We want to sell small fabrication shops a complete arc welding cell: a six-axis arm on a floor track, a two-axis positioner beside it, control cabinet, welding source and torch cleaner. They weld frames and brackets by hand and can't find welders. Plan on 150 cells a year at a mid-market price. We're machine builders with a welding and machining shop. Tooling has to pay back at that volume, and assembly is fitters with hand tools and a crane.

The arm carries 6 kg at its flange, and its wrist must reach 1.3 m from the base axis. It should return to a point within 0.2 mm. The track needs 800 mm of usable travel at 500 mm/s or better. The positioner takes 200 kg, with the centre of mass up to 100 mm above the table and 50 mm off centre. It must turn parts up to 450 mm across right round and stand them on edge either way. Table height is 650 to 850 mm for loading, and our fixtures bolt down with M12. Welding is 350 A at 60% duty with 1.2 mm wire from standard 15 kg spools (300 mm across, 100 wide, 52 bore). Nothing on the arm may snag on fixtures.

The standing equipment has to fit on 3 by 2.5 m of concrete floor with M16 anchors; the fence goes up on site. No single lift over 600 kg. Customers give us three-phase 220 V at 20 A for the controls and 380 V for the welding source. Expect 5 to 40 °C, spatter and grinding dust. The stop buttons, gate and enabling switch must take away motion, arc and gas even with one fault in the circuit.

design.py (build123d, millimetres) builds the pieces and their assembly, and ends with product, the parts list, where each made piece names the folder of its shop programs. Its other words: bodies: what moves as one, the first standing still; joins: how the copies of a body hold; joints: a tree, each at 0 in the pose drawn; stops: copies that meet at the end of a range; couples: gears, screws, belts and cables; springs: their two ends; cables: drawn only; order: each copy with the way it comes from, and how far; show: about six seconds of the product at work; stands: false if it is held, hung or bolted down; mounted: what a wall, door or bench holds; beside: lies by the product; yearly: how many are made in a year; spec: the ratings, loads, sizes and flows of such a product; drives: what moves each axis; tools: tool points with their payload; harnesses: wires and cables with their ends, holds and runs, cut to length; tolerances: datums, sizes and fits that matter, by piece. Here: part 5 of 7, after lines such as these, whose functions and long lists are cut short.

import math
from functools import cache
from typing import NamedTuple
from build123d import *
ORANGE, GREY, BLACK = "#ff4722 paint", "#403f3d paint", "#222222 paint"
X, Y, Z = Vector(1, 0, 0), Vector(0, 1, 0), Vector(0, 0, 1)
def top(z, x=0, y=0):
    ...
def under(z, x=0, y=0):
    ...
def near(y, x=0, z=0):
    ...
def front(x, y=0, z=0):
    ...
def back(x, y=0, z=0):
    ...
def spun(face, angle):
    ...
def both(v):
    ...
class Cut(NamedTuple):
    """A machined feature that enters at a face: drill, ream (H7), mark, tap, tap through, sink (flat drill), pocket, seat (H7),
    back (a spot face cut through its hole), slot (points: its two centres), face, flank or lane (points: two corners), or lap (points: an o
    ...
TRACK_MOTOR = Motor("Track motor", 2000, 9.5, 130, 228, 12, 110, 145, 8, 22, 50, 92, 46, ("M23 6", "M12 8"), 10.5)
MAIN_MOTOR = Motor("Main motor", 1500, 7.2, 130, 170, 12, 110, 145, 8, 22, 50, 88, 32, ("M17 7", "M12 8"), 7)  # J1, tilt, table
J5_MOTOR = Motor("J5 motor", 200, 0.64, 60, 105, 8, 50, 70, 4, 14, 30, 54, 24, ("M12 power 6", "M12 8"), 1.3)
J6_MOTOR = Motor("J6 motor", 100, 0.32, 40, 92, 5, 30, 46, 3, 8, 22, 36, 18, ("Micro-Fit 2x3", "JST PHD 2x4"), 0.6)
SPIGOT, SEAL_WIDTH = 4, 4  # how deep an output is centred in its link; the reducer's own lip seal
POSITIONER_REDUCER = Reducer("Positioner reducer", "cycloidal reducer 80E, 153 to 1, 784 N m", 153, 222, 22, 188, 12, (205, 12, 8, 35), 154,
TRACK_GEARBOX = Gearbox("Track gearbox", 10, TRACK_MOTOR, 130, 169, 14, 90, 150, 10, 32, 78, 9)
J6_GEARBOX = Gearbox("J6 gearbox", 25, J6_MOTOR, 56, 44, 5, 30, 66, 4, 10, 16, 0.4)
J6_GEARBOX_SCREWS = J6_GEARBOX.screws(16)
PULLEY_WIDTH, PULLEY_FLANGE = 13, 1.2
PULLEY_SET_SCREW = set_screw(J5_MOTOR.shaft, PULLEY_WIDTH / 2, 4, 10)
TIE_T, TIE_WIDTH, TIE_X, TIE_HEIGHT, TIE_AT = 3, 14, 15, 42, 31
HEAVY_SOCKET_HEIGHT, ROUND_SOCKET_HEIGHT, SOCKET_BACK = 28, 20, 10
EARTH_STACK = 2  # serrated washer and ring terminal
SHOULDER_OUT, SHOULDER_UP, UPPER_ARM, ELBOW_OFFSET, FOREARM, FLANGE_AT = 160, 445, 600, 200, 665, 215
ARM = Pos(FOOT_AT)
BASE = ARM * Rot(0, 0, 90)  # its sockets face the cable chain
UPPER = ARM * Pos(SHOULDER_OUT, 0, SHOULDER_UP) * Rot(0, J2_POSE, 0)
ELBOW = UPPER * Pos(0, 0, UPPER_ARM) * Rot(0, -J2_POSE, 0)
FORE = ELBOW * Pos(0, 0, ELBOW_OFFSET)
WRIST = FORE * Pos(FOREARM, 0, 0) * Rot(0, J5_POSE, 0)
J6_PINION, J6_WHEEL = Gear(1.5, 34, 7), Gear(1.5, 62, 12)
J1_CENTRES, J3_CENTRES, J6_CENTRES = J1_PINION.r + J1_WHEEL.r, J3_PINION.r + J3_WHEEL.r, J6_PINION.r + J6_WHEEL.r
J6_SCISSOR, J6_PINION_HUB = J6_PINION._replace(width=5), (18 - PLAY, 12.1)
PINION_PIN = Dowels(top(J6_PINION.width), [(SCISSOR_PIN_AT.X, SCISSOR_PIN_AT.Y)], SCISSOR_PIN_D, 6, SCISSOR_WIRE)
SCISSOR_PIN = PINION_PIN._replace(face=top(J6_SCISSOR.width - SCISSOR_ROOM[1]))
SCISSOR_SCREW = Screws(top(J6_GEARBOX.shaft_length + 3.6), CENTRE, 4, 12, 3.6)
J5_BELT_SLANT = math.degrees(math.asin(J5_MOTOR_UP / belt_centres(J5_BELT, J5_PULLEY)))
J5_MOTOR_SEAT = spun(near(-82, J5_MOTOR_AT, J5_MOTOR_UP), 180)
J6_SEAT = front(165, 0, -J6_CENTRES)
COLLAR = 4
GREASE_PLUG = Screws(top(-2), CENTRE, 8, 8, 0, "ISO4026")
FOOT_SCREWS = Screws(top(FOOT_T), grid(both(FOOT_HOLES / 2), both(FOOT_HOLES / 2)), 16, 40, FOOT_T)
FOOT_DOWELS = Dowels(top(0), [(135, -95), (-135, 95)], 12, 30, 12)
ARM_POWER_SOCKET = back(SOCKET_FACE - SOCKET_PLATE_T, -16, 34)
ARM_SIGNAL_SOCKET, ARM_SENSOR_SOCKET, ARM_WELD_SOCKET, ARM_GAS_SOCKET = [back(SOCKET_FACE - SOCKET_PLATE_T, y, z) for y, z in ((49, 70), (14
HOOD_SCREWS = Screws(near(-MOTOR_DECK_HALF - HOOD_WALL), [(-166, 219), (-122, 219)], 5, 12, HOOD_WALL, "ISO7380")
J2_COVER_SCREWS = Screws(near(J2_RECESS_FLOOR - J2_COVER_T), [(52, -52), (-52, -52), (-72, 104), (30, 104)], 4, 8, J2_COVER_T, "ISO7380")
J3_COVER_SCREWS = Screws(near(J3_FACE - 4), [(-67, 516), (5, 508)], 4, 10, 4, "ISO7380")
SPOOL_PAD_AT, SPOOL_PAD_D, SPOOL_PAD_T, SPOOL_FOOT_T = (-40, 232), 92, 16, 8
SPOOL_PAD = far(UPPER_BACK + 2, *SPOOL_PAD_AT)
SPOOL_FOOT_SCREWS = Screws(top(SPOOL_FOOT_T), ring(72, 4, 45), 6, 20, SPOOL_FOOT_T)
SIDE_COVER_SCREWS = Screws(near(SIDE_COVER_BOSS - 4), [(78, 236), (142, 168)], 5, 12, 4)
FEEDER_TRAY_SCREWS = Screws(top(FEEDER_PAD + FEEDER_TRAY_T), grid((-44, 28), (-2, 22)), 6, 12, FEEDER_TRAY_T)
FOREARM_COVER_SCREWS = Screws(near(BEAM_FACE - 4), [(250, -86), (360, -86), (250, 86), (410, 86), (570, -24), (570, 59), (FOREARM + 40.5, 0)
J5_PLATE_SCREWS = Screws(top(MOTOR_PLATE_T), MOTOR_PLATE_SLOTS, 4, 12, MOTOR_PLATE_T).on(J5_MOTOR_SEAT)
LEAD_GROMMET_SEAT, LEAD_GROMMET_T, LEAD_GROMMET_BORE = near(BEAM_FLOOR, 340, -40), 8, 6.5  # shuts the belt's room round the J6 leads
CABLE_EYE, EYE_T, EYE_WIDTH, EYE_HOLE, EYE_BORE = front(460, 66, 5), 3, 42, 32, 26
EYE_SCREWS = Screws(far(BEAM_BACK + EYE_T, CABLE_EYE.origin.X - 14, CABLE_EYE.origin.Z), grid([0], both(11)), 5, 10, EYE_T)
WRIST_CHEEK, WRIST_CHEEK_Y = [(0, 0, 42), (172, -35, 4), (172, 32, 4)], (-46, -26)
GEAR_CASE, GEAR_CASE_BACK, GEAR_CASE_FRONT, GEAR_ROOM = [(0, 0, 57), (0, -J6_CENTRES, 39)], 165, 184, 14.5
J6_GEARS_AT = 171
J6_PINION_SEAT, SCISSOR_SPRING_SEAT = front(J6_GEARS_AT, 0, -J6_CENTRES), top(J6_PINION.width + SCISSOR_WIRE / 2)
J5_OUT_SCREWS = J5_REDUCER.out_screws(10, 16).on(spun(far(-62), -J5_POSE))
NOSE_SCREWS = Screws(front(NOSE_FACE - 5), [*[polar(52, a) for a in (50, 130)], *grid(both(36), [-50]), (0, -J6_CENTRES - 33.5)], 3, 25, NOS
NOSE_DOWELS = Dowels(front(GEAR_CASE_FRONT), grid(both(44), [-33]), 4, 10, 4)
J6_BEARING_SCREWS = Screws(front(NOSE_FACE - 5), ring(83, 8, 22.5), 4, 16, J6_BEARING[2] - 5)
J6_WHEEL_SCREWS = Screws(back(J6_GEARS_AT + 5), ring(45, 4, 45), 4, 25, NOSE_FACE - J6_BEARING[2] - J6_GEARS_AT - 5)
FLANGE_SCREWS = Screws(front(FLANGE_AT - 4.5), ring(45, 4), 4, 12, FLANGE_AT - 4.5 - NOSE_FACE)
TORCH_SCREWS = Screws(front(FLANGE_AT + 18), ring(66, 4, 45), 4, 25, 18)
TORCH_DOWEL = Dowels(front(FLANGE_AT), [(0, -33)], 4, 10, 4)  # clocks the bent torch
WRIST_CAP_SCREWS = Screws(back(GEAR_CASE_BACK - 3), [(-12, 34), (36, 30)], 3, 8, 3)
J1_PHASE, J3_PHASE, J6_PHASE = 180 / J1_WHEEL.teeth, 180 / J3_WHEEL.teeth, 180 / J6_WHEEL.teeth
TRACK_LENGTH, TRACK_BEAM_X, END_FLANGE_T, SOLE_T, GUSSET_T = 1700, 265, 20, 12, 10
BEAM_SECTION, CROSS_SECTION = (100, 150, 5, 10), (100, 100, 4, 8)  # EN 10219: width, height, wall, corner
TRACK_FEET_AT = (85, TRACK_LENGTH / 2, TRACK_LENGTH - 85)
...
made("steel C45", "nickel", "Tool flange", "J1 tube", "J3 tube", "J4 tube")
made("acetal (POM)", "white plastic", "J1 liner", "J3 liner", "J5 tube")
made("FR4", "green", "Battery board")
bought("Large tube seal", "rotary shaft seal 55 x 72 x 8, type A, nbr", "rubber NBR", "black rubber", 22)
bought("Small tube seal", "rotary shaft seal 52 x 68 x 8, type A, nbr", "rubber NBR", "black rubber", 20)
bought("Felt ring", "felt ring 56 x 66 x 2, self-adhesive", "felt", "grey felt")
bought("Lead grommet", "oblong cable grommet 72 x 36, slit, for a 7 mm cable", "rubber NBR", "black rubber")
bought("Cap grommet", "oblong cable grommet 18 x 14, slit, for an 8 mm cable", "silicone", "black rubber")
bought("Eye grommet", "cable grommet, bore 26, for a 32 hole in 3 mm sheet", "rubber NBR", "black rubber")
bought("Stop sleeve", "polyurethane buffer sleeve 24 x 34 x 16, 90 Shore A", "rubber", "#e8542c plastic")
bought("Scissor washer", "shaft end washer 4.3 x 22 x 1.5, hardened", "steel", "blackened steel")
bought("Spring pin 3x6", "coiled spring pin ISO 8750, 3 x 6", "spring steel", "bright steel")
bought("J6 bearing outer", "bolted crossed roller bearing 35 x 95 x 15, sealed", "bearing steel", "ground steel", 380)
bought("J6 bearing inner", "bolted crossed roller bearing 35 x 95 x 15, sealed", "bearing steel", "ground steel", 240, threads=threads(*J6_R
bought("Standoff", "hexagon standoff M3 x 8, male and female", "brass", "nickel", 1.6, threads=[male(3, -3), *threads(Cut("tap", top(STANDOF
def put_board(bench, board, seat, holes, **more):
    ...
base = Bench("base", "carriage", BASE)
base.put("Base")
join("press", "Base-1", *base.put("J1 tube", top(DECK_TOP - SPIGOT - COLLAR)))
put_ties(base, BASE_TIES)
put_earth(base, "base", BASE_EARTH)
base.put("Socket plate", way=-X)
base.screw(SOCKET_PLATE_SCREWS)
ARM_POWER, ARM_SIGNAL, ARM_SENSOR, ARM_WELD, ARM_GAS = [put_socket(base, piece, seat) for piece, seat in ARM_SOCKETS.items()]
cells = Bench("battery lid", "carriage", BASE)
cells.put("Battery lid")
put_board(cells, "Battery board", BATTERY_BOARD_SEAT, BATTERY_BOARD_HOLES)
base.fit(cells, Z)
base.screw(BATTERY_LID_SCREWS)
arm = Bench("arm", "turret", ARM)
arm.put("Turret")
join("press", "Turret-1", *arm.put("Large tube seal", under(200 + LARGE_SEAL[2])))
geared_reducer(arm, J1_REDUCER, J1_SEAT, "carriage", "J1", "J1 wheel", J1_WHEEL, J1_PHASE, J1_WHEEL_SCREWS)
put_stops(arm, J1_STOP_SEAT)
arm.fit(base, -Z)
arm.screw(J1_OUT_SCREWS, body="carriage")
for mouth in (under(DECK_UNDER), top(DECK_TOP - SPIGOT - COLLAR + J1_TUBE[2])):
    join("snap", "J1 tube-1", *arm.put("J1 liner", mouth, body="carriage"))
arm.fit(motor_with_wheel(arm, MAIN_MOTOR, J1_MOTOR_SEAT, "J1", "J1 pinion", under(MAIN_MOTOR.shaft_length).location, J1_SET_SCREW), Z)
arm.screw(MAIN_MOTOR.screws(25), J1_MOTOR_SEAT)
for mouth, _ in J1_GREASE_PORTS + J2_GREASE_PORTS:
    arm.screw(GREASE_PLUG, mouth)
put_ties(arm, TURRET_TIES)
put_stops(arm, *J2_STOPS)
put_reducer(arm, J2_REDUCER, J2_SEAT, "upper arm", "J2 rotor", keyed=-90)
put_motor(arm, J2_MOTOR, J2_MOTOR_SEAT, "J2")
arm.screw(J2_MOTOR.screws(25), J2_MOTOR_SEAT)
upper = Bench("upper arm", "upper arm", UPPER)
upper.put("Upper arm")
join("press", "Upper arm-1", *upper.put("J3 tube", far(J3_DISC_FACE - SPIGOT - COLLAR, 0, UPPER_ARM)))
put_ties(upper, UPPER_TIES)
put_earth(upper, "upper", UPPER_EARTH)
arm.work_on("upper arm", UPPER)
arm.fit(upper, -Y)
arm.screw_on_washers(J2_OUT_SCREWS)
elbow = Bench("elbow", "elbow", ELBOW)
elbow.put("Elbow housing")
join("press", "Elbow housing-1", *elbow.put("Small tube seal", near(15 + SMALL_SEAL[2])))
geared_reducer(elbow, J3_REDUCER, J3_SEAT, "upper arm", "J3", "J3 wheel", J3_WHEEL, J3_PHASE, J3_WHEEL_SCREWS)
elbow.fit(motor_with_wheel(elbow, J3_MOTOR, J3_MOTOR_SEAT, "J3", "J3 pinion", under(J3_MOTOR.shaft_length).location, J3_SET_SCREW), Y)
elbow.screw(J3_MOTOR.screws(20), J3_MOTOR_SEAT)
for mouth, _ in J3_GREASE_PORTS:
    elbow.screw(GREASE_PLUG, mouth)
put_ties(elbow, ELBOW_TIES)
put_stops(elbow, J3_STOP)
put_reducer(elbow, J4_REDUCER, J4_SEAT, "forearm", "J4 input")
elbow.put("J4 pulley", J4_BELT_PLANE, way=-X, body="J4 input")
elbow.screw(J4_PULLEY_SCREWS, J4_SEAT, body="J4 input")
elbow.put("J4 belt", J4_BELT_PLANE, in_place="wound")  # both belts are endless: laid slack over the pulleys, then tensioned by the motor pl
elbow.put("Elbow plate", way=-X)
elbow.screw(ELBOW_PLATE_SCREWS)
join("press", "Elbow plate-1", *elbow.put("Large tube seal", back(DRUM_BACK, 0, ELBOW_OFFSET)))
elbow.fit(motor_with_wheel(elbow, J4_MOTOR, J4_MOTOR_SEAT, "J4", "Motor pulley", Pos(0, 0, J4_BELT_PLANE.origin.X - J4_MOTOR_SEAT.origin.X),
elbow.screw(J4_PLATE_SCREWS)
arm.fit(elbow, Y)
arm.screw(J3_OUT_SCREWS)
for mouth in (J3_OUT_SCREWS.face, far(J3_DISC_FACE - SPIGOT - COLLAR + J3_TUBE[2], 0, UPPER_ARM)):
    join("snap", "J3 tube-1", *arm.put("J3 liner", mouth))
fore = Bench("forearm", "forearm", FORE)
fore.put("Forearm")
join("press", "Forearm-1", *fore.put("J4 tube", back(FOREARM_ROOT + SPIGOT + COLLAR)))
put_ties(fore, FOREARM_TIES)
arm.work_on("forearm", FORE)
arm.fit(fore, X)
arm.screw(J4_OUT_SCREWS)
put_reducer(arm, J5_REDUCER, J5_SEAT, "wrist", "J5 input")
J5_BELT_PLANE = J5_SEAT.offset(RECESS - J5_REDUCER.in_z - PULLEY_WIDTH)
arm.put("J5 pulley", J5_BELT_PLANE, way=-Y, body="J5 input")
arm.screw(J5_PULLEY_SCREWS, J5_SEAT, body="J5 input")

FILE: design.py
arm.fit(motor_with_wheel(arm, J5_MOTOR, J5_MOTOR_SEAT, "J5", "Motor pulley", Pos(0, 0, J5_MOTOR_SEAT.origin.Y - J5_BELT_PLANE.origin.Y - PULLEY_WIDTH), PULLEY_SET_SCREW, "Motor plate"), -Y)
arm.put("J5 belt", spun(J5_BELT_PLANE, 180 + J5_BELT_SLANT), in_place="wound")
arm.screw(J5_PLATE_SCREWS)

wrist = Bench("wrist", "wrist", WRIST)
wrist.put("Wrist")
join("press", "Wrist-1", *wrist.put("J5 tube", near(WRIST_CHEEK_Y[0] + SPIGOT + COLLAR)))
put_gearbox(wrist, J6_GEARBOX, J6_SEAT, "J6")
wrist.screw(J6_GEARBOX_SCREWS, J6_SEAT)
put_motor(wrist, J6_MOTOR, J6_SEAT.offset(-J6_GEARBOX.length), "J6")
wrist.screw(J6_GEARBOX.motor_screws, J6_SEAT)
wrist.work_on("J6 pinion", WRIST * J6_PINION_SEAT.location)
join("press", "J6 gearbox output-1", *wrist.put("J6 pinion"))
wrist.dowel(PINION_PIN, "J6 pinion-1", kind="Spring pin")
wrist.put("Scissor spring", SCISSOR_SPRING_SEAT)
scissor = Bench("scissor gear", wrist.body, wrist.frame * under(J6_PINION.width + J6_SCISSOR.width).location)
scissor.dowel(SCISSOR_PIN, *scissor.put("J6 scissor gear"), kind="Spring pin")
wrist.fit(scissor, Z)
wrist.put("Scissor washer", top(J6_PINION_HUB[1]))
wrist.work_on("wrist", WRIST)
wrist.screw(SCISSOR_SCREW, J6_SEAT, body="J6 pinion")
wrist.dowel(NOSE_DOWELS, "Wrist-1")
join("glue", "Wrist-1", *wrist.put("Felt ring", front(GEAR_CASE_FRONT - GEAR_ROOM)))
nose = Bench("wrist nose", "wrist", WRIST)
nose.put("Wrist nose")
nose.unit([("J6 bearing outer", "wrist"), ("J6 bearing inner", "flange")], HERE, X)
nose.screw(J6_BEARING_SCREWS)
nose.work_on("flange", WRIST)
nose.put("J6 wheel", spun(front(J6_GEARS_AT), J6_PHASE), way=-X)
nose.screw(J6_WHEEL_SCREWS)
nose.put("Tool flange", way=X)
nose.screw(FLANGE_SCREWS)
nose.dowel(TORCH_DOWEL, "Tool flange-1")
wrist.fit(nose, X)
wrist.screw(NOSE_SCREWS)
arm.work_on("wrist", WRIST)
arm.fit(wrist, Y)
arm.screw(J5_OUT_SCREWS)
arm.put("Wrist cap", way=-X, travel=100, out=[Z * -4, X * -150])
arm.screw(WRIST_CAP_SCREWS)
join("press", "Wrist cap-1", *arm.put("Cap grommet", way=-X, travel=30))
arm.work_on("forearm", FORE)
join("press", "Forearm-1", *arm.put("Lead grommet", way=-Y))
arm.put("Forearm cover", way=-Y)
arm.screw(FOREARM_COVER_SCREWS)
arm.put("Cable eye", way=Y)
arm.screw(EYE_SCREWS)
join("press", "Cable eye-1", *arm.put("Eye grommet", CABLE_EYE, travel=30))
arm.work_on("turret", ARM)
arm.put("Hood", way=-Y)
arm.screw(HOOD_SCREWS)
arm.work_on("elbow", ELBOW)
arm.put("Elbow cover", way=-Y)
arm.screw(SIDE_COVER_SCREWS)
arm.work_on("upper arm", UPPER)
for cover, screws in (("J2 cover", J2_COVER_SCREWS), ("J3 cover", J3_COVER_SCREWS)):
    arm.put(cover, way=-Y)
    arm.screw(screws)

# The track
made("mild steel S235", ORANGE, "Track beam", "Track cross member", "Track foot", "Track gusset", "End flange", "End plate", "Left rail plate", "Right rail plate",
     "Carriage", "Arm pad", "Chain floor", "Chain bracket", "Pump bracket", "Track panel", "Box floor", "Box wall", "Box rim")
made("steel DC01", ORANGE, "Rail cover", "Box lid")
made("foam", "black rubber", "Box gasket")
made("mild steel S235", "zinc steel", "Sensor dog")
made("alloy steel 42CrMo4", "blackened steel", "Track pinion")
GUIDE = f"profile rail and carriage 35, standard, {RAIL_LENGTH} long, 49.5 kN"
bought("Rail", GUIDE, "bearing steel", "ground steel", 6.3 * RAIL_LENGTH)
bought("Guide block", GUIDE, "bearing steel", "ground steel", 1450, threads=threads(GUIDE_SCREWS.tapped()))
bought("Rack", "gear rack module 3, 29 x 29, 120 teeth, hardened and ground", "steel C45", "ground steel", 6600)
bought("Weld nut", "hexagon weld nut DIN 929 M5", "steel", ORANGE, threads=threads(Cut("tap through", under(0), *WELD_NUT[1:])))
bought("Pinion washer", "shaft end washer 10.5 x 44 x 3", "steel", "zinc steel")
bought("Buffer", "buffer block 64 x 22 x 40, two M5 inserts", "rubber", "black rubber", 80, threads=threads(BUFFER_SCREWS.tapped()))
CHAIN = "energy chain 166 x 60, bend radius 110, 14 links with end brackets"
bought("Chain end", CHAIN, "steel", "blackened steel")
bought("Cable chain", CHAIN, "PA6-GF30", "#303030 plastic", 3200, threads=threads(CHAIN_MOVING_SCREWS.tapped()))
bought("Cable entry", "split cable entry frame 116 x 56 with slit grommets, strain relief, IP54", "PA6-GF30", "black plastic")
bought("Grease pump", "spring-loaded grease lubricator, 1 litre", "aluminium", ORANGE, 2400, threads=threads(PUMP_SCREWS.tapped()))
bought("Grease nozzle", "grease nozzle M8 with push-in elbow 6 mm", "brass", "nickel", threads=[male(GREASE_PORT.d, -10)])
bought("Grease manifold", "grease manifold with five metering outlets and push-in fittings", "aluminium", "aluminium")
bought("Hose clip", "tube clamp for one 4 mm line, M4", "PA6", "black plastic")
bought("Limit sensor", "inductive limit switch M12, 24 V, range 4 mm, in its clamp block", "PBT-GF30", "black plastic", 110)


def weld(bench, piece, *pairs, way=Z):
    """Puts copies of a piece, each (place, what it is welded to), and gives their names."""
    names = bench.put(piece, *[pair[0] for pair in pairs], way=way)
    for name, pair in zip(names, pairs):
        for other in pair[1:]:
            join("weld", other, name)
    return names


bed = Bench("track bed", "ground")  # MAG fillet welds
crosses = bed.put("Track cross member", *[Pos(0, y, SOLE_T + CROSS_SECTION[1] / 2) for y in TRACK_CROSS_AT])
TRACK_FEET = []
for side, plate in ((HERE, "Right rail plate"), (HALF_TURN, "Left rail plate")):
    bed.work_on("ground", side)
    beam, = weld(bed, "Track beam", (Pos(TRACK_BEAM_X, TRACK_LENGTH / 2, SOLE_T + BEAM_SECTION[1] / 2) * Rot(0, 0, 90), *crosses), way=X)
    feet = weld(bed, "Track foot", *[(Pos(0, y), beam) for y in TRACK_FEET_AT], way=-Z)
    weld(bed, "Track gusset", *[(Pos(TRACK_BEAM_X + BEAM_SECTION[0] / 2, y + dy, SOLE_T), beam, foot) for y, foot in zip(TRACK_FEET_AT, feet) for dy in both(44)], way=X)
    weld(bed, "End flange", *[(Pos(END_BOLTS_X, y), beam) for y in (0, TRACK_LENGTH - END_FLANGE_T)])
    weld(bed, plate, (HERE, beam))
    TRACK_FEET += feet
bed.work_on("ground", HERE)
floor, = weld(bed, "Chain floor", (HERE, *crosses))
weld(bed, "Weld nut", *[(place * under(-CHAIN_FIXED_SCREWS.grip).location, floor) for place in CHAIN_FIXED_SCREWS.places()], way=-Z)
panel, = weld(bed, "Track panel", (HERE, crosses[-1]), way=Y)
for piece in ("Box floor", "Box wall", "Box rim"):
    floor, = weld(bed, piece, (HERE, floor, panel))

cell = Bench("cell", "ground")
cell.fit(bed, Z)
for seat, blocks in zip(RAIL_SEATS, (GUIDE_SEATS[:2], GUIDE_SEATS[2:])):
    cell.unit([("Rail", "ground", seat.location), *[("Guide block", "carriage", b.location) for b in blocks]], HERE, Z)
UNDER_BLOCKS = [(x, y) for x, y in RAIL_SCREWS.points if any(abs(TRACK_LENGTH / 2 + y - seat.origin.Y) < GUIDE_LENGTH / 2 for seat in GUIDE_SEATS)]
cell.screw(RAIL_SCREWS._replace(points=[p for p in RAIL_SCREWS.points if p not in UNDER_BLOCKS]), *RAIL_SEATS)
cell.screw(RAIL_SCREWS._replace(points=UNDER_BLOCKS), *RAIL_SEATS, aside={f"Guide block-{k}": [0, 2 * RAIL_PITCH, 0] for k in (1, 2, 3, 4)})
cell.dowel(RACK_DOWELS, "Left rail plate-1", RACK_SEAT)
cell.put("Rack", RACK_SEAT)
cell.screw(RACK_SCREWS, RACK_SEAT)
cell.put("Sensor dog", *SENSOR_DOGS)
cell.screw(DOG_SCREWS, *SENSOR_DOGS)
TRACK_INLETS = {name: put_socket(cell, *socket) for name, socket in zip(TRACK_SOCKETS, TRACK_PANEL_SOCKETS)}
put_earth(cell, "track", TRACK_EARTH)
cell.put("Cable entry", ENTRY_SEAT)
cell.screw(ENTRY_SCREWS, ENTRY_SEAT)
cell.unit([("Chain end", "ground"), ("Cable chain", "carriage")], HERE, Z)
cell.screw(CHAIN_FIXED_SCREWS)

slide = Bench("carriage", "carriage")
slide.put("Carriage")
weld(slide, "Arm pad", (ARM, "Carriage-1"))
put_gearbox(slide, TRACK_GEARBOX, GEARBOX_SEAT, "track")
slide.screw(GEARBOX_SCREWS, GEARBOX_SEAT)
PINION_SEAT = top(CARRIAGE_TOP - TRACK_GEARBOX.shaft_length, *PINION_AT)
slide.put("Track pinion", PINION_SEAT, way=-Z, body="track pinion")
slide.screw(TRACK_SET_SCREW, PINION_SEAT, body="track pinion")
slide.put("Pinion washer", GEARBOX_SEAT.offset(TRACK_GEARBOX.shaft_length), body="track pinion")
slide.screw(PINION_SCREW, GEARBOX_SEAT, body="track pinion")
put_motor(slide, TRACK_MOTOR, GEARBOX_SEAT.offset(-TRACK_GEARBOX.length), "track")
slide.screw(TRACK_GEARBOX.motor_screws, GEARBOX_SEAT)
slide.put("Grease nozzle", GREASE_PORT.face)
slide.put("Grease manifold", MANIFOLD_SEAT, way=-Z)
slide.screw(MANIFOLD_SCREWS, MANIFOLD_SEAT)
slide.put("Hose clip", *HOSE_CLIPS)
slide.screw(HOSE_CLIP_SCREW, *HOSE_CLIPS)
slide.put("Limit sensor", SENSOR_SEAT)
slide.screw(SENSOR_SCREWS, SENSOR_SEAT)
cell.fit(slide, Z)
cell.work_on("carriage", HERE)
cell.screw(GUIDE_SCREWS, *GUIDE_SEATS)
cell.put("Chain bracket")
cell.screw(CHAIN_BRACKET_SCREWS)
cell.screw(CHAIN_MOVING_SCREWS)
put_ties(cell, CARRIAGE_TIES | PLATE_TIES)
cell.work_on("ground", HERE)
for side in (HERE, HALF_TURN):
    cell.work_on("ground", side)
    cell.put("Rail cover", way=X)
    cell.screw(RAIL_COVER_SCREWS)
    cell.put("End plate", HERE, Pos(0, -END_PLATE_T) * Rot(0, 0, 180), way=-Y)
    cell.screw(END_SCREWS, *[Pos(x, 0) for x in both(END_BOLTS_X)])
    buffers = [Pos(x, 0, BUFFER_AT[1]) for x in both(BUFFER_AT[0])]
    for place, way in zip(buffers, (X, -X)):
        cell.put("Buffer", place, path=[heading(side, way * 90), [0, 0, 200]])
    cell.screw(BUFFER_SCREWS, *buffers)
cell.work_on("carriage", HERE)
cell.put("Pump bracket")
cell.screw(PUMP_BRACKET_SCREWS)
cell.put("Grease pump")
cell.screw(PUMP_SCREWS)
cell.dowel(FOOT_DOWELS, "Arm pad-1", BASE)
cell.fit(arm, Z)
for points, way in ((FOOT_SCREWS.points[:2], -X), (FOOT_SCREWS.points[2:], X)):
    cell.screw(FOOT_SCREWS._replace(points=points), ARM, out=[way * 400])
cell.work_on("ground", HERE)
join("glue", "Box rim-1", *cell.put("Box gasket"))
cell.put("Box lid")
cell.screw(BOX_LID_SCREWS)

# Feeder, spool and torch
made("mild steel S235", BLACK, "Feeder tray")
made("mild steel S235", "#ececf0 paint", "Spool foot", "Spool tube", "Spool post")
FEED = "robot wire feeder, four rolls, 24 V 80 W gear motor with 12 V encoder, gas valve, insulated case"
bought("Wire feeder", FEED, "PA6-GF30", "#58585a plastic", 4800, threads=threads(*[screws.tapped() for screws in FEEDER_SCREWS]))
HUB = "wire spool holder for S 300 spools, with guard disc"
bought("Spool hub", HUB, "PA6-GF30", "#96969c plastic", 560, threads=threads(SPOOL_HUB_SCREWS.tapped(), SPOOL_KNOB_THREAD))
bought("Brake felt", "felt washer 52 x 64 x 2", "felt", "grey felt")
bought("Spool cover", "dust cover for S 300 wire spools", "PP", "#e4e4e8 plastic", 300)
bought("Spool knob", "star knob 70, stud M12 x 18", "PA6-GF30", "white plastic", 70, threads=[male(SPOOL_KNOB_THREAD.d, -18)])
bought("Wire spool", "welding wire G3Si1 1.2 mm, 15 kg on an S 300 spool", "PS", "#96969c plastic", 15700)
bought("Wire guide", "wire conduit quick coupling in an insulating block", "acetal (POM)", "white plastic", 90, threads=threads(WIRE_GUIDE_SCREWS.tapped()))
TORCH = "robot MIG torch 350 A, air cooled, with collision switch and endless swivel"
for name, material, finish, grams in (("mount", "aluminium", "#eeeeee paint", 650), ("body", "brass", "brass", 620), ("clamp", "steel", "chrome", 260),
                                      ("neck", "copper", "black plastic", 430), ("nozzle", "brass", "brass", 140)):
    bought(f"Torch {name}", TORCH, material, finish, grams)

cell.work_on("elbow", ELBOW)
cell.put("Feeder tray")
cell.screw(FEEDER_TRAY_SCREWS)
cell.put("Wire feeder")
for screws in FEEDER_SCREWS:
    cell.screw(screws)
spool = Bench("spool holder", "upper arm", UPPER)
foot, = spool.put("Spool foot", SPOOL_PAD)
tube, = weld(spool, "Spool tube", (SPOOL_PAD.offset(SPOOL_FOOT_T), foot), way=Y)
weld(spool, "Spool post", (HERE, tube), way=Y)
spool.put("Spool hub", SPOOL_SEAT)
spool.screw(SPOOL_HUB_SCREWS, SPOOL_SEAT)
spool.put("Wire guide", WIRE_GUIDE_SEAT)
spool.screw(WIRE_GUIDE_SCREWS, WIRE_GUIDE_SEAT)
cell.work_on("upper arm", UPPER)
cell.fit(spool, Y)
for place in SPOOL_FOOT_SCREWS.points:
    cell.screw(SPOOL_FOOT_SCREWS._replace(points=[place]), SPOOL_PAD, travel=60, out=[X * math.copysign(300, place[0])])
SPOOL_BRAKE, = cell.put("Brake felt", SPOOL_SEAT.offset(SPOOL_HUB_SHOULDER))
join("glue", "Spool hub-1", SPOOL_BRAKE)
cell.put("Wire spool", SPOOL_SEAT.offset(SPOOL_HUB_SHOULDER + SPOOL_BRAKE_GAP), body="spool")
cell.put("Brake felt", SPOOL_SEAT.offset(SPOOL_HUB_LENGTH - SPOOL_BRAKE_GAP))
cell.put("Spool cover", SPOOL_SEAT.offset(SPOOL_HUB_LENGTH))
cell.put("Spool knob", SPOOL_SEAT.offset(SPOOL_HUB_LENGTH + SPOOL_COVER_T))
cell.work_on("flange", WRIST)
cell.unit([(f"Torch {name}", "flange") for name in ("mount", "body", "clamp", "neck", "nozzle")], HERE, X)
cell.screw(TORCH_SCREWS)

# The positioner
made("mild steel S235", ORANGE, "Frame beam", "Frame cross member", "Frame end cap", "Frame foot", "Frame gusset", "Frame pad", "Pedestal foot", "Drive shell", "Idler shell",
     "Drive head", "Idler head", "Pedestal apron", "Pedestal rim", "Bearing cap", "Cradle cheek", "Cradle end", "Cradle deck", "Cradle floor", "Tilt block")
made("steel DC01", ORANGE, "Drive lid", "Idler lid", "Lower lid", "Cap shell", "Cap end", "Cradle lid")
made("steel C45", ORANGE, "Tilt hub", "Trunnion")
made("mild steel S235", "#f2d23c paint", "Table")

made("phenolic laminate", "black plastic", "Insulator", "Insulating bush", "Contact holder")
made("brass C360", "brass", "Contact pin")
made("copper", "copper", "Contact ring")
made("spring steel", "bright steel", "Contact spring")
bought("Contact brush", "copper-graphite earthing brush 44 x 10, 400 A, tinned back", "bronze", "copper", 85)
bought("Screw cap", "insulating plug 29 x 12 for an M12 screw head, 250 C", "silicone", "black rubber")
bought(f"Low head screw M12x{TABLE_SCREWS.length}", f"low head cap screw DIN 7984 M12 x {TABLE_SCREWS.length}", "alloy steel", "blackened steel", threads=[male(12, -TABLE_SCREWS.length)])
for name, grams in (("outer", 470), ("inner", 310)):
    bought(f"Idler bearing {name}", "self-aligning ball bearing 1212, 60 x 110 x 22", "bearing steel", "ground steel", grams)
SIDES = (POSITIONER, POSITIONER * Rot(0, 0, 180))

frame = Bench("positioner frame", "ground", POSITIONER)
crosses = frame.put("Frame cross member", *[Pos(0, y, FRAME_CROSS_Z) for y in both((FRAME_LENGTH - CROSS_SECTION[0]) / 2)])
FRAME_FEET, BEAM_MIDDLE = [], SOLE_T + BEAM_SECTION[1] / 2
for side in SIDES:
    frame.work_on("ground", side)
    beam, = weld(frame, "Frame beam", (Pos(FRAME_BEAM_X, 0, BEAM_MIDDLE) * Rot(0, 0, 90), *crosses), way=X)
    weld(frame, "Frame end cap", *[(Pos(FRAME_BEAM_X, y, BEAM_MIDDLE), beam) for y in both((FRAME_LENGTH + SHELL_T) / 2)])
    feet = weld(frame, "Frame foot", *[(Pos(0, y), beam) for y in both(FRAME_FOOT_Y)], way=-Z)
    weld(frame, "Frame gusset", *[(Pos(FRAME_BEAM_X + BEAM_SECTION[0] / 2, y + dy, SOLE_T), beam, foot) for y, foot in zip(both(FRAME_FOOT_Y), feet) for dy in both(58)], way=X)
    weld(frame, "Frame pad", *[(Pos(0, y), beam) for y in both(PEDESTAL_FOOT_Y)])
    FRAME_FEET += feet


def pedestal(kind, side, leg):
    bench = Bench(f"{kind} pedestal".lower(), "ground", side)
    foot, = bench.put("Pedestal foot", Pos(0, PEDESTAL_FOOT_Y))
    shell, = weld(bench, f"{kind} shell", (HERE, foot))
    weld(bench, f"{kind} head", (HERE, shell), way=Y)
    weld(bench, "Pedestal apron", (APRON_SEAT, shell), way=Y)
    weld(bench, "Pedestal rim", (HERE, shell, foot), way=-Y)
    bench.put("Eye bolt", PEDESTAL_EYE)
    bench.sockets = [put_socket(bench, piece, seat) for piece, seat in zip(SHELL_PIECES, shell_sockets(leg))]
    put_earth(bench, bench.name, PEDESTAL_EARTH)
    return bench


def put_bearing_cap(bench, seat):
    bench.put("Bearing cap", seat)
    bench.screw(BEARING_CAP_SCREWS, seat)


drive, idler = pedestal("Drive", SIDES[0], -1), pedestal("Idler", SIDES[1], 1)
put_ties(idler, {"idler": IDLER_TIE})
put_bearing_cap(idler, BEARING_CAP_SEATS[0])
put_reducer(drive, POSITIONER_REDUCER, TILT_SEAT, "cradle", "tilt rotor", keyed=90)
put_motor(drive, MAIN_MOTOR, TILT_MOTOR_SEAT, "tilt")
drive.screw(MAIN_MOTOR.screws(20), TILT_MOTOR_SEAT)
drive.screw(GREASE_PLUG, *drive_ports(TILT_MOTOR_SEAT))
put_stops(drive, *TILT_STOPS)

cradle = Bench("cradle", "cradle", POSITIONER)
deck, = cradle.put("Cradle deck")
walls = []
for piece, way in (("Cradle cheek", -Y), ("Cradle end", X)):
    for side in SIDES:
        cradle.work_on("cradle", side)
        walls += weld(cradle, piece, (HERE, deck, *walls[:2] * (way == X)), way=way)
weld(cradle, "Cradle floor", (HERE, *walls), way=-Z)
cradle.work_on("cradle", POSITIONER)
weld(cradle, "Tilt block", (TILT_BLOCK_SEAT, walls[0]), way=-Y)  # a 5 mm fillet all round
cradle.work_on("cradle", SIDES[1])
put_ties(cradle, {"cradle": CRADLE_TIE}, travel=60, out=[X * 400])
cradle.work_on("cradle", POSITIONER)
cradle.put("Tilt hub", TRUNNION_SEAT)
join("press", deck, *cradle.put("Contact holder", CONTACT_SEAT))

cell.work_on("ground", POSITIONER)
cell.fit(frame, X)
cell.fit(drive, Z)
cell.screw_on_washers(PEDESTAL_SCREWS, Pos(0, PEDESTAL_FOOT_Y))
cell.fit(cradle, Y)
cell.screw(TILT_SCREWS, TILT_SEAT, body="cradle", out=[Vector(0, 40, -90), X * 400])
cell.work_on("cradle", SIDES[1])
cell.put("Trunnion", TRUNNION_SEAT)
cell.screw(TRUNNION_SCREWS, TRUNNION_SEAT)
cell.work_on("ground", SIDES[1])
cell.fit(idler, -Y)  # its bearing finds its place on the pads before it is screwed down
cell.unit([("Idler bearing outer", "ground"), ("Idler bearing inner", "cradle")], TRUNNION_SEAT.offset(TRUNNION_SHOULDER), -Y)
join("press", "Trunnion-1", "Idler bearing inner-1")
put_bearing_cap(cell, BEARING_CAP_SEATS[1])
cell.screw_on_washers(PEDESTAL_SCREWS, Pos(0, PEDESTAL_FOOT_Y))
cell.work_on("cradle", POSITIONER)
put_reducer(cell, POSITIONER_REDUCER, TABLE_SEAT, "table", "table rotor")
put_motor(cell, MAIN_MOTOR, TABLE_MOTOR_SEAT, "table", travel=80, out=[X * 500])
cell.screw(MAIN_MOTOR.screws(20), TABLE_MOTOR_SEAT, travel=CRADLE_DECK - CRADLE_BOTTOM)
cell.screw(GREASE_PLUG, *drive_ports(TABLE_MOTOR_SEAT), travel=CRADLE_DECK - CRADLE_BOTTOM)
cell.put("Contact spring", CONTACT_SEAT.offset(SPRING_FLOOR))
brush = Bench("brush", "cradle", POSITIONER)
join("solder", *brush.put("Contact pin", CONTACT_SEAT), *brush.put("Contact brush", CONTACT_SEAT.offset(CONTACT_HEAD)))
cell.fit(brush, Z, travel=110)
CONTACT_TERMINAL, = cell.screw(CONTACT_SCREW, CONTACT_SEAT, out=[Vector(0, -25, -30), X * 600])
cell.work_on("table", POSITIONER)
cell.dowel(OUTPUT_DOWELS, "Insulator-1", TABLE_SEAT, how="glue")  # two-part epoxy, run in from above once the insulator sits on the waxed output
insulator = Bench("insulator", "table", POSITIONER)
insulator.dowel(TABLE_DOWELS, *insulator.put("Insulator"))
cell.fit(insulator, Z, travel=40, out=[X * 600])
table = Bench("table", "table", POSITIONER)
table.put("Table")
table.put("Contact ring", CONTACT_RING_SEAT)
table.screw(CONTACT_RING_SCREWS, CONTACT_RING_SEAT)
cell.fit(table, Z, travel=20, out=[X * 600])
cell.put("Insulating bush", *[top(BUSH_SEAT, x, y) for x, y in TABLE_SCREWS.points])
cell.screw_on_washers(TABLE_SCREWS)
join("press", "Table-1", *cell.put("Screw cap", *TABLE_SCREWS.places(), travel=20))

cap = Bench("motor cap", "ground", POSITIONER)  # TIG welds
lid, = cap.put("Drive lid")
shell, = weld(cap, "Cap shell", (near(PEDESTAL_OUT - LID_T, 0, TILT_AXIS), lid), way=-Y)
weld(cap, "Cap end", (near(PEDESTAL_OUT - CAP_LENGTH, 0, TILT_AXIS), shell), way=-Y)
for side in SIDES:
    cell.work_on("ground", side)
    if side is POSITIONER:
        cell.fit(cap, -Y)
    else:
        cell.put("Idler lid", way=-Y)
    cell.screw(UPPER_LID_SCREWS)
    cell.put("Lower lid", way=-Y)
    cell.screw(LOWER_LID_SCREWS)
    cell.put("Cradle lid", way=X, body="cradle")
    cell.screw(CRADLE_LID_SCREWS, body="cradle")

# The cabinet
made("steel DC01", GREY, "Plinth side", "Cabinet floor", "Fan wall", "Plain wall", "Cabinet roof", "Cabinet header", "Control strip")
made("steel DC01", BLACK, "Plinth end")
made("mild steel S235", BLACK, "Plug panel")
made("steel DC01", ORANGE, "Cabinet door", "Rear door")
made("mild steel S235", GREY, "Mounting plate", "Cable hook", "Strip strap")
made("FR4", "green", "Safety board")
bought("Fan", "axial fan 120 x 120 x 38, 24 V 7 W, with M4 inserts", "PBT-GF30", "black plastic", 260, threads=threads(FAN_SCREWS.tapped(), FILTER_SCREWS.tapped()))
bought("Fan guard", "finger guard 120 x 120, 5 mm slots", "PC-ABS V0", "#403f3d plastic")
bought("Air filter", "filter cassette 120 x 120 with G4 mat, IP54", "PC-ABS V0", "black plastic", 60)
for name in ("Hinge leaf", "Hinge flap", "Hinge pin"):
    bought(name, "weld-on cabinet hinge 48 with drive-in pin, stops at 90 degrees", "steel", GREY)
bought("Heavy plug", HEAVY, "aluminium", "#8c8e90 paint", 320)
bought("Signal plug", SIGNAL, "aluminium", "#8c8e90 paint", 320)
for name in ("case", "lever", "nut", "cam"):
    bought(f"Lock {name}", "quarter-turn cabinet lock with lever and adjustable cam", "zinc", "chrome")
CONTROL_UNITS = {"Stop button": ("mushroom emergency stop button 22 mm, 24 V, pull release, 2 NC", "#d8283c plastic"),
                 "Key switch": ("lockable mode selector switch 22 mm, 24 V, teach and automatic, 2 changeover and 1 NO", "#6a6418 plastic"),
                 "Pilot lamp": ("lit reset push button 22 mm, white LED, 24 V, 1 NO", "white plastic"),
                 "Main switch": ("rotary main switch 400 V 32 A, 3-pole with earth terminal, lockable, front 68 x 68", "#f6e43a plastic")}
for name, (what, finish) in CONTROL_UNITS.items():
    bought(name, what, "PA6", finish, 40)
    bought(f"{name} block", what, "PA6", "black plastic", 60)
bought("Switch knob", CONTROL_UNITS["Main switch"][0], "PA6", "#d8283c plastic", 30)
for name, device in DEVICES.items():
    bought(name, device.what, "PC-ABS V0", device.finish, 1000 * device.kg)
for name in ("Cable gland", "Gland nut"):
    bought(name, "cable gland M25 with lock nut", "PA6", "grey plastic")
for stem, nut, d in (("Cable gland", "Gland nut", GLAND_THREAD), ("Lock case", "Lock nut", LOCK_THREAD)):
    PIECES[stem]["threads"] = [male(d, -10, 1.5)]
    PIECES[nut]["threads"] = [{"male": False, "d": d, "pitch": 1.5, "from": [0, 0, 0], "to": [0, 0, PANEL_NUT_T]}]
bought("Earth stud", "earthing weld stud M6 with collar, copper plated", "steel", "copper", threads=[male(*EARTH_STUD)])
PIECES["Earth nut"], PIECES["Eye nut"] = {"bought": "ISO4032 M6"}, {"bought": "ISO4032 M10"}

cabinet = Bench("cabinet", "ground", CABINET)  # TIG seams, then powder coated with the earth studs masked
floor, = cabinet.put("Cabinet floor")
weld(cabinet, "Plinth side", *[(Pos(0, y), floor) for y in (0, CABINET_WIDTH - PLINTH_T)], way=-Z)
weld(cabinet, "Plinth end", *[(Pos(x, 0) * Rot(0, 0, 90), floor) for x in (PLINTH_T, CABINET_DEPTH)], way=-Z)
walls = weld(cabinet, "Fan wall", (HERE, floor)) + weld(cabinet, "Plain wall", (Pos(CABINET_DEPTH, CABINET_WIDTH) * Rot(0, 0, 180), floor))
weld(cabinet, "Mounting plate", (HERE, *walls))
roof, = weld(cabinet, "Cabinet roof", (HERE, *walls))
HEADER_Z = (CABINET_HEIGHT - PANEL_T + DOOR_TOP + DOOR_GAP) / 2
weld(cabinet, "Cabinet header", (back(CABINET_DEPTH + DOOR_DEPTH, CABINET_WIDTH / 2, HEADER_Z), roof), way=X)
weld(cabinet, "Cabinet header", (front(-DOOR_DEPTH, CABINET_WIDTH / 2, HEADER_Z), roof), way=-X)
strip, = weld(cabinet, "Control strip", (STRIP_SEAT, walls[0]), way=X)
weld(cabinet, "Strip strap", *[(near(0, CABINET_DEPTH, z), walls[0], strip) for z in STRIP_STRAP_AT], way=-Y)
weld(cabinet, "Plug panel", (HERE, *walls), way=X)
weld(cabinet, "Cable hook", (HOOK_SEAT, walls[0]), way=-Y)
for name, door in DOORS.items():
    weld(cabinet, "Hinge leaf", *[(seat, walls[name == "door"]) for seat in door[4]], way=door[4][0].z_dir)


def by_door(seat):
    """The moves from a seat in the cabinet out through the doorway, a little above its middle."""
    return [Vector(0, DOOR_SEAT.origin.Y - seat.origin.Y, DOOR_SEAT.origin.Z + 60 - seat.origin.Z), X * 700]


def earth_stud(bench, sheet, seat, **more):
    stud, = bench.put("Earth stud", seat, **more)
    join("weld", sheet, stud)
    return stud


def earth_nut(bench, seat, **more):
    bench.put("Earth washer", seat.offset(EARTH_COLLAR[1]), **more)
    bench.put("Earth nut", seat.offset(EARTH_COLLAR[1] + EARTH_STACK), **more)


EARTH_STUDS = [earth_stud(cabinet, "Mounting plate-1", seat, out=by_door(seat)) for seat in EARTH_SEATS]
STRAP_STUDS = {name: [earth_stud(cabinet, walls[name == "door"], STRAP_SEATS[name][0], out=[door[2].z_dir * 300])] for name, door in DOORS.items()}
for x, y in CABINET_EYES:
    cabinet.put("Eye bolt", spun(top(CABINET_HEIGHT, x, y), 90))
    cabinet.put("Eye nut", under(CABINET_HEIGHT - PANEL_T, x, y), travel=100, out=[Y * (CABINET_WIDTH / 2 - y), X * math.copysign(300, x - MOUNT_X)])
for seat in FAN_SEATS:
    by_its_door = [Z * 100, X * math.copysign(500, seat.origin.X - MOUNT_X)]
    cabinet.put("Fan", seat, out=by_its_door)
    if seat is not FAN_SEATS[0]:
        cabinet.put("Air filter", seat, out=by_its_door)
        cabinet.screw(FILTER_SCREWS, seat, travel=250, out=by_its_door)
cabinet.put("Fan guard", *FAN_SEATS, way=-Y)
cabinet.screw(FAN_SCREWS, *FAN_SEATS)
for name, seat in CONTROLS.items():
    cabinet.unit([(name, "ground")] + [("Switch knob", "ground")] * (name == "Main switch"), seat, X)
    cabinet.put(f"{name} block", seat, way=-X, travel=40, out=by_door(seat))
cabinet.put("Cable gland", GLAND_SEAT, out=[Y * 150, X * 300])
cabinet.put("Gland nut", GLAND_SEAT.offset(-PANEL_T - PANEL_NUT_T), way=-Z)
for seat in EARTH_SEATS:
    earth_nut(cabinet, seat, out=by_door(seat))
put_board(cabinet, "Safety board", SAFETY_BOARD_SEAT, SAFETY_BOARD_HOLES, out=by_door(SAFETY_BOARD_SEAT))
for name, device in DEVICES.items():
    for seat in device.seats:
        behind_strip = seat.origin.Y - device.width / 2 < STRIP_WIDTH
        cabinet.put(name, seat, travel=DOORWAY_X - device.depth, out=by_door(seat) if behind_strip else [X * 700])
        cabinet.screw(device.screws, seat, travel=700)
CABINET_OUTLETS = [put_socket(cabinet, piece, seat) for piece, seat in zip(("Signal socket", "Heavy socket"), CABINET_SOCKETS)]

for piece, seat in zip(("Signal plug", "Heavy plug"), CABINET_SOCKETS):
    cabinet.put(piece, seat)
for name, (piece, seat, lock, grip, hinge_seats) in DOORS.items():
    door = Bench(name, name, CABINET)
    leaf, = door.put(piece, seat)
    weld(door, "Hinge flap", *[(place, leaf) for place in hinge_seats], way=lock.x_dir)
    STRAP_STUDS[name].append(earth_stud(door, leaf, STRAP_SEATS[name][1]))
    door.unit([("Lock case", name), ("Lock lever", f"{name} lock")], lock, lock.z_dir)
    door.put("Lock nut", lock.offset(-PANEL_T - PANEL_NUT_T), way=-lock.z_dir)
    door.put("Lock cam", lock.offset(-grip - 0.1), way=-lock.z_dir, body=f"{name} lock")
    earth_nut(door, STRAP_SEATS[name][1])
    earth_nut(cabinet, STRAP_SEATS[name][0], out=[lock.z_dir * 300])
    cabinet.fit(door, lock.x_dir, travel=25, out=[lock.z_dir * 300])
    cabinet.put("Hinge pin", *hinge_seats, way=Z, travel=HINGE_LENGTH + 5)
cell.work_on("ground", HERE)
cell.fit(cabinet, -Y)

# Welder, pendant and torch cleaner
SOURCE = "MIG/MAG inverter welding power source 350 A, 3 x 380 V, robot interface, feeder output with 12 V for its encoder, two-channel safety input that cuts arc, feed and gas"
bought("Welder case", SOURCE, "steel", "#d8452a paint", 41000)
bought("Welder front", SOURCE, "PC-ABS V0", "#4a4a4a plastic", 3000)
bought("Welder panel", SOURCE, "PC V0", "#f2f2f6 plastic", 500)
bought("Welder socket", SOURCE, "brass", "nickel", 150)
TEACH = "teach pendant, 7 inch touch screen, 24 V, servo-on key, two-channel emergency stop and three-position enabling switch"
bought("Pendant", TEACH, "PC-ABS V0", "#6c6a6a plastic", 1150)
bought("Pendant screen", TEACH, "glass", "#eef2fc plastic", 100)
REAMER = "torch cleaning station with reamer, cutter and sprayer, pneumatic, 24 V"
bought("Cleaner body", REAMER, "aluminium", ORANGE, 11000, threads=threads(CLEANER_SCREWS.tapped(), TRAY_SCREWS.tapped()))
bought("Cleaner clamp", REAMER, "steel", "blackened steel", 1100)
bought("Cleaner spindle", REAMER, "steel", "bright steel", 300)
made("mild steel S235", "#404042 paint", "Cleaner post", "Post foot", "Post head")
made("mild steel S235", ORANGE, "Catch tray")

cleaner = Bench("torch cleaner", "ground", CLEANER)
foot, = cleaner.put("Post foot")
post, = weld(cleaner, "Cleaner post", (Pos(0, 0, (POST_TOP + POST_PLATE_T) / 2) * Rot(0, 90, 0), foot))
weld(cleaner, "Post head", (HERE, post))
cleaner.unit([(f"Cleaner {name}", "ground") for name in ("body", "clamp", "spindle")], HERE, Z)
cleaner.screw(CLEANER_SCREWS)
cleaner.put("Catch tray", way=-Z)
cleaner.screw(TRAY_SCREWS)
cell.fit(cleaner, -X)
cell.unit([*[(f"Welder {name}", "ground") for name in ("case", "front", "panel")], *[("Welder socket", "ground", front(-WELDER_BAY_DEPTH, y, z).location) for y, z in WELDER_SOCKETS]], WELDER, -X)
cell.unit([("Pendant", "ground"), ("Pendant screen", "ground")], PENDANT, Z)

# ---------------------------------------------------------------- wiring


def end(copy, by, frame, face=Plane.XY, turn=None, **more):
    """A plug or terminal on a face; turn is the way that the cable leaves an angled plug."""
    place = frame * face.location
    angled = {"exit": heading(frame, turn), "row": heading(frame, face.z_dir.cross(turn))} if turn else {}
    return {"on": copy, "by": by, "at": point(place, 0, 0, 0), "out": heading(place), "row": heading(place, X)} | angled | more


def behind(copy, frame, seat, count, pitch=3.2, only=None):
    """The contacts in the back of a flange socket, in rows; with only, just these."""
    place, across = frame * seat.offset(-SOCKET_BACK).location * Rot(180, 0, 0), math.ceil(math.sqrt(count))
    pins = {str(pin): point(place, (k % across - (across - 1) / 2) * pitch, (k // across - (count - 1) // across / 2) * pitch, 0)
            for pin, k in enumerate(only or range(count), 1)}
    return end(copy, "solder", place, pins=pins) | ({"at": pins["1"]} if only else {})


def lead_through(copy, by, frame, seat):
    """The outer and the inner end of a weld terminal or gas coupling."""
    return end(copy, by, frame, seat.offset(ROUND_SOCKET_HEIGHT), mm2=120), end(copy, by, frame * seat.location, under(-SOCKET_BACK), mm2=120)


def motor_ends(axis, frame, power=None, encoder=None):
    motor, seat, _, parts = SERVOS[axis]
    faces = [Plane(frame.inverse() * seat * socket.location) for socket in motor.sockets]
    return {f"{axis} {name}": end(copy, plug, frame, face, turn, keyed=BY_LENGTH)
            for name, copy, plug, face, turn in zip(("power", "encoder"), parts[::3], motor.plugs, faces, (power, encoder))}


def tied(name, bundle, along=Y, inside=False):
    """A bundle on the outside of a tie bracket, or in its angle."""
    copy, place = TIES[name]
    x = TIE_X - TIE_T - bundle / 2 if inside else TIE_X + bundle / 2
    return {name: {"tie": copy, "at": point(place, x, 0, TIE_AT), "along": heading(place, along)}}


def entry(x):
    """Where a bundle leaves the track's junction box."""
    return {"entry": {"by": "Cable entry-1", "at": [x, BOX_FRONT - ENTRY_T / 2, CHAIN_LOW], "along": [0, -1, 0]}}


def bond(name, way):
    """The ring terminal under an earth screw."""
    screw, place = BONDS[name]
    return end(screw, "ring M6", place, Plane((0, 0, 0), Z, way))


def earthed(*pins):
    """The bonding wire, from pin to pin."""
    return [["PE", a, b, "2.5 mm2 flex green-yellow"] for a, b in zip(pins, pins[1:])]


def led(frame, *points):
    return [point(frame, *p) for p in points]


def sleeved(*via):
    return {"via": list(via), "cover": "sleeve"}


def motor_cores(axis):
    """Net, colour and amps of the three phases, the earth and the brake."""
    amps = round(SERVOS[axis][0].watts / 230, 1)
    return [*[(f"{axis}_{phase}", colour, amps) for phase, colour in zip("UVW", ("red", "white", "black"))], ("PE", "green-yellow", 0), (f"{axis}_BRAKE", "orange", 0.6), ("0V", "blue", 0.6)]


def encoder_cores(axis, supply=""):
    return [("+5V", "red" + supply, 0.1), ("GND", "black" + supply, 0.1), (f"{axis}_A", "blue", 0.02), (f"{axis}_B", "white", 0.02), ("VBAT", "brown", 0.001), SCREEN]


def cable(size, start, finish, cores, first=1, last_first=1):
    return {"kind": f"{len(cores)}x{size}", "from": start, "to": finish,
            "cores": [[net, str(first + k), str(last_first + k), colour, amps] for k, (net, colour, amps) in enumerate(cores)]}


def singles(size, start, finish, cores, first=1):
    return [[net, f"{start}.{first + k}", f"{finish}.{1 + k}", f"{size} {colour}", amps] for k, (net, colour, amps) in enumerate(cores)]


def hose(start, finish, d=6, bore=4):
    return {"kind": f"black PU hose {d}x{bore}", "d": d, "from": start, "to": finish}


WELD_AMPS = 270  # 350 A at 60% duty, as a steady current
WELD_STRANDS = 16  # wires of 6 mm2 side by side in the arm, where one cable would be too stiff; they share a ferrule at each end
SCREEN = ("SCREEN", "grey", 0)  # the drain wire
ARM_WELD_ENDS, ARM_GAS_ENDS = lead_through(ARM_WELD, "screw", BASE, ARM_WELD_SOCKET), lead_through(ARM_GAS, "fitting", BASE, ARM_GAS_SOCKET)
FEEDER_CORES = [("FEED+", "red", 3.5), ("FEED-", "black", 3.5), ("GAS", "orange", 0.3), ("FEED_0V", "blue", 0.3)]
CRASH_CORES = [("+24V_F", "brown", 0.02), ("CRASH", "violet", 0.02)]
SENSOR_CORES = [("TACHO_12V", "red", 0.04), ("TACHO_0V", "black", 0.04), ("TACHO", "white", 0.02), *CRASH_CORES, SCREEN]
ARM_MOTOR_CORES = [core for axis in ARM_AXES for core in motor_cores(axis)]
FEEDER_PIN = len(ARM_MOTOR_CORES) + 1
ARM_SIGNAL_CORES = [("+24V_E", "red", 0.15), ("GND", "black", 0.15), *[core for axis in ARM_AXES for core in encoder_cores(axis)[2:4]], SCREEN]
LIMIT_CORES = [("+24V", "brown", 0.05), ("0V", "blue", 0.05), ("LIMIT", "black", 0.02)]
ENCODER_CABLE, BY_LENGTH = "0.08 screened robot cable", "by its length"
ARM_WIRES = ["AWG16", "AWG14", "AWG20", "AWG22", "AWG24", "AWG24"]

# From the base to each motor the wires lie greased in a loose sleeve, in which they slide on each other as the joints turn.
ARM_HARNESS = {
    "name": "Arm", "after": "@wrist",
    "ends": {"socket": behind(ARM_POWER, BASE, ARM_POWER_SOCKET, MOTOR_CONTACTS, 4), **{f"board {ref}": {"board": "Battery board-1", "ref": ref} for ref in ENCODER_PLUGS},
             "sensors": behind(ARM_SENSOR, BASE, ARM_SENSOR_SOCKET, len(SENSOR_CORES)), "base earth": bond("base", -X), "upper earth": bond("upper", Y),
             "feeder": end("Wire feeder-1", "M17 12", ELBOW, FEEDER_SOCKET, X, keyed="by its coding", after="Wire feeder-1"),
             "gas": ARM_GAS_ENDS[1], "feeder gas": end("Wire feeder-1", "fitting", ELBOW, FEEDER_GAS, after="Wire feeder-1"),
             **motor_ends("J1", ARM, X, X), **motor_ends("J2", ARM, -X, -X), **motor_ends("J3", ELBOW, X, X), **motor_ends("J4", ELBOW, X, (X - Y).normalized()),
             **motor_ends("J5", FORE, -Z, -Z), **motor_ends("J6", WRIST, encoder=-X)},
    "holds": tied("base", 22, inside=True) | tied("riser", 24) | tied("shoulder", 18) | tied("upper", 18, Z) | tied("elbow", 17) | tied("web", 9, Z) | tied("beam", 7)
    | {"grommet": {"by": "Lead grommet-1", "at": point(FORE * LEAD_GROMMET_SEAT.location, 0, 0, -3), "along": [0, -1, 0], "after": "Lead grommet-1"},
       "cap": {"tie": "Wrist cap-1", "at": point(WRIST, 7, 28.5, -J6_CENTRES), "along": heading(WRIST, X), "after": "Wrist cap-1"}},
    "runs": [
        ["socket", 125, "base"],
        ["board J2", 240, *led(BASE, (-165, -55, 60), (-150, -30, 22)), "base"],  # long enough to lay the lid aside and change the cells with the plugs in
        ["board J3", 240, *led(BASE, (-165, 60, 70), (-150, 55, 22)), "base"],
        ["gas", 120, "base"],
        ["sensors", 115, "base"],
        ["base earth", 100, "base"],
        sleeved("base", 500, *led(BASE, (-35, 45, 35), (25, 45, 25), (0, 12, 95), (0, 12, 235)), "riser"),
        sleeved("riser", 245, *led(ARM, (8, 30, 392), (-5, 80, 370), (-40, 108, 322)), "J1 power"),
        ["riser", 190, *led(ARM, (5, 25, 400), (-35, 70, 395)), "J1 encoder"],
        sleeved("riser", 225, *led(ARM, (25, 45, 390), (50, 66, 350)), "J2 power"),
        ["riser", 270, *led(ARM, (20, 50, 405), (45, 110, 385), (100, 132, 366)), "J2 encoder"],
        sleeved("riser", 70, "shoulder"),
        sleeved("shoulder", 580, *led(ARM, (28, 25, 480), (-22, 80, 505), (-10, 80, 545), (33, 0, 532)), "upper"),
        ["upper", 185, *led(UPPER, (-58, -28, 180), (-82, -52, 245)), "upper earth"],
        sleeved("upper", 695, *led(UPPER, (-45, -98, 162), (-52, -120, 230), (-46, -108, 470), (-30, -120, 555), (-10, -94, UPPER_ARM)), *led(ELBOW, (-12, 38, 0), (12, 72, 14)), "elbow"),
        sleeved("elbow", 135, *led(ELBOW, (10, 85, 90), (-25, 103, 84)), "J3 power"),
        ["elbow", 205, *led(ELBOW, (24, 95, 100), (10, 145, 82)), "J3 encoder"],
        sleeved("elbow", 140, *led(ELBOW, (28, 85, 105), (22, 118, 128)), "J4 power"),
        ["elbow", 160, *led(ELBOW, (10, 80, 105), (-45, 98, 128)), "J4 encoder"],
        sleeved("elbow", 180, *led(ELBOW, (5, 80, 105), (-50, 90, 118)), "feeder"),
        ["elbow", 148, *led(ELBOW, (5, 76, 98), (-28, 80, 130)), "feeder gas"],
        sleeved("elbow", 425, *led(FORE, (20, 56, -85), (16, 36, -42), (40, 4, -14), (225, -14, -6)), "web"),
        sleeved("web", 150, *led(FORE, (300, -40, -25), (280, -40, -30)), "J5 power"),
        ["web", 195, *led(FORE, (315, -20, -30), (295, 5, -45)), "J5 encoder"],
        sleeved("web", 135, *led(FORE, (290, -24, -36), (330, -40, -40)), "grommet", 262, *led(FORE, (355, -110, -38), (400, -120, -25), (482, -121, 10)), "beam"),
        sleeved("beam", 345, *led(FORE, (615, -126, 0), (652, -130, 0), (FOREARM, -108, 0)), *led(WRIST, (0, -30, 0), (-22, -2, -18), (-32, 20, -55)), "cap"),
        ["cap", 80, *led(WRIST, (45, 38, -68), (66, 42, -70)), "J6 power"],
        ["cap", 28, "J6 encoder"],
    ],
    "wires": [wire for k, (axis, size) in enumerate(zip(ARM_AXES, ARM_WIRES)) for wire in singles(f"{size} flex", "socket", f"{axis} power", motor_cores(axis), 6 * k + 1)]
    + singles("AWG20 flex", "socket", "feeder", FEEDER_CORES, FEEDER_PIN) + earthed(f"socket.{MOTOR_CONTACTS}", "base earth.1", "upper earth.1"),
    "cables": [cable(ENCODER_CABLE, f"board {ref}", f"{axis} encoder", encoder_cores(axis, " 0.14 mm2"), 6 * k + 1) | {"d": 4.2} for ref, axes in ENCODER_PLUGS.items() for k, axis in enumerate(axes)]
    + [cable("0.14 screened robot cable", "sensors", "feeder", SENSOR_CORES, 1, len(FEEDER_CORES) + 1), hose("gas", "feeder gas")],
}
ARM_WELD_HARNESS = {  # in a sleeve and with ties of its own, so that it is changed by itself
    "name": "Arm weld", "after": "@wrist",
    "ends": {"socket": ARM_WELD_ENDS[1], "feeder": end("Wire feeder-1", "screw", ELBOW, FEEDER_WELD, mm2=120, after="Wire feeder-1")},
    "holds": tied("base", 22) | tied("shoulder", 22, inside=True) | tied("upper weld", 22, Z) | tied("elbow", 24, inside=True),
    "runs": [
        ["socket", 130, "base"],
        sleeved("base", 480, *led(BASE, (-35, -10, 45), (0, -12, 95)), *led(ARM, (0, 12, 235), (22, 34, 330), (52, 30, 372)), "shoulder"),
        sleeved("shoulder", 640, *led(ARM, (70, 20, 480), (100, 60, 550), (110, 100, 610), (70, 60, 590), (48, -5, 548)), "upper weld"),
        sleeved("upper weld", 750, *led(UPPER, (-21, -98, 162), (-28, -122, 230), (-20, -108, 470), (-6, -120, 555), (8, -94, UPPER_ARM + 4)), *led(ELBOW, (8, 38, 0), (36, 72, 10)), "elbow"),
        sleeved("elbow", 145, "feeder"),
    ],
    "wires": [["WELD+", "socket.1", "feeder.1", "6 mm2 PTFE flex red", WELD_AMPS / WELD_STRANDS]] * WELD_STRANDS,
}
SIGNAL_HARNESS = {
    "name": "Base signals", "after": "@battery lid",
    "ends": {"socket": behind(ARM_SIGNAL, BASE, ARM_SIGNAL_SOCKET, len(ARM_SIGNAL_CORES)), "board": {"board": "Battery board-1", "ref": "J1"}},
    "runs": [["socket", 240, *led(BASE, (-135, 55, 30), (-130, 0, 25), (-180, 0, 50)), "board"]],
    "cables": [cable("0.14 screened robot cable", "socket", "board", ARM_SIGNAL_CORES)],
}
TRACK_CORES = {"motor": motor_cores("track"), "encoder": encoder_cores("track"), "signal": ARM_SIGNAL_CORES, "limit": LIMIT_CORES + [SCREEN], "feeder": FEEDER_CORES + SENSOR_CORES}
TRACK_HARNESS = {
    "name": "Track", "after": "@arm",
    "ends": {**{name: behind(TRACK_INLETS[name], HERE, TRACK_SOCKETS[name], len(cores), 4) for name, cores in TRACK_CORES.items()},
             "power": behind(TRACK_INLETS["power"], HERE, TRACK_SOCKETS["power"], MOTOR_CONTACTS, 4), "earth": bond("track", X),
             "gas": lead_through(TRACK_INLETS["gas"], "fitting", HERE, TRACK_SOCKETS["gas"])[1], "arm gas": ARM_GAS_ENDS[0],
             "arm power": end(ARM_POWER, f"heavy-duty {MOTOR_CONTACTS}", BASE, ARM_POWER_SOCKET.offset(HEAVY_SOCKET_HEIGHT), Z, amps=10),
             "arm signal": end(ARM_SIGNAL, "M23 17", BASE, ARM_SIGNAL_SOCKET.offset(ROUND_SOCKET_HEIGHT), Z),
             "arm sensors": end(ARM_SENSOR, "M12 8", BASE, ARM_SENSOR_SOCKET.offset(ROUND_SOCKET_HEIGHT), Z),
             "sensor": end("Limit sensor-1", "lead", SENSOR_SEAT.location, near(-17, 0, TIE_AT)), **motor_ends("track", HERE, -Z, -Z)},
    "holds": {"bed": {"tie": "Chain end-1", "at": [CHAIN_X, CHAIN_GRIP_Y, CHAIN_LOW], "along": [0, -1, 0]}} | entry(CHAIN_X) | tied("carriage", TRACK_BUNDLE, -Z) | tied("plate", 5),
    "runs": [
        *[[name, length, "entry"] for name, length in (("motor", 230), ("encoder", 210), ("power", 185), ("signal", 210), ("limit", 230), ("gas", 255), ("feeder", 200), ("earth", 160))],
        ["entry", 92, "bed"],
        {"via": ["bed", 1840, "carriage"], "chain": True},
        sleeved("carriage", 405, [60, 530, 370], [115, 535, 405], [85, 510, 455], [20, 512, 410], "arm power"),
        ["carriage", 315, [25, 520, 400], [-15, 520, 440], "arm signal"],
        ["carriage", 190, [25, 510, 390], [0, 525, 415], "arm sensors"],
        ["carriage", 170, [-30, 500, 335], "arm gas"],
        ["carriage", 275, [25, 535, 395], [-20, 510, 470], "track power"],
        ["carriage", 340, [15, 510, 395], [-55, 518, 480], [-66, 514, 550], "track encoder"],
        ["carriage", 305, [90, 540, 350], [190, 600, 295], "plate"],
        ["plate", 271, "sensor"],
    ],
    "wires": earthed(f"power.{MOTOR_CONTACTS}", "earth.1", f"arm power.{MOTOR_CONTACTS}"),
    "cables": [cable("2.5 screened robot cable", "motor", "track power", TRACK_CORES["motor"]), cable("0.14 screened robot cable", "encoder", "track encoder", TRACK_CORES["encoder"]),
               *[cable(f"{size} screened robot cable", "power", "arm power", ARM_MOTOR_CORES[a:b], a + 1, a + 1) for size, a, b in ((1.5, 0, 6), (2.5, 6, 12), (0.5, 12, 36))],
               cable("0.5 robot cable", "feeder", "arm power", FEEDER_CORES, 1, FEEDER_PIN),
               cable("0.14 screened robot cable", "feeder", "arm sensors", SENSOR_CORES, len(FEEDER_CORES) + 1),
               cable("0.14 screened robot cable", "signal", "arm signal", ARM_SIGNAL_CORES),
               cable("0.25 screened robot cable", "limit", "sensor", TRACK_CORES["limit"]), hose("gas", "arm gas")],
}
WELD_HARNESS = {
    "name": "Weld", "after": "@arm",
    "ends": {"inlet": lead_through(TRACK_INLETS["weld"], "screw", HERE, TRACK_SOCKETS["weld"])[1], "arm": ARM_WELD_ENDS[0]},
    "holds": {"bed": {"tie": "Chain end-1", "at": [WELD_LANE, CHAIN_GRIP_Y, CHAIN_LOW], "along": [0, -1, 0]}} | entry(WELD_LANE) | tied("weld lane", 18, -Z),
    "runs": [["inlet", 195, "entry", 92, "bed"], {"via": ["bed", 1830, [WELD_LANE, CHAIN_BEND_Y, CHAIN_LOW], [WELD_LANE, CHAIN_BEND_Y, CHAIN_HIGH], "weld lane"], "chain": True},
             ["weld lane", 114, "arm"]],
    "wires": [["WELD+", "inlet.1", "arm.1", "95 mm2 silicone red", WELD_AMPS]],
}


def grease_line(name, after, outlet, target, *way, size=(6, 4), **holds):
    source = end("Grease manifold-1", "fitting", MANIFOLD_SEAT.location, outlet)
    return {"name": name, "after": after, "ends": {"manifold": source, "far": target}, "holds": holds, "runs": [["manifold", *way, "far"]], "cables": [hose("manifold", "far", *size)]}
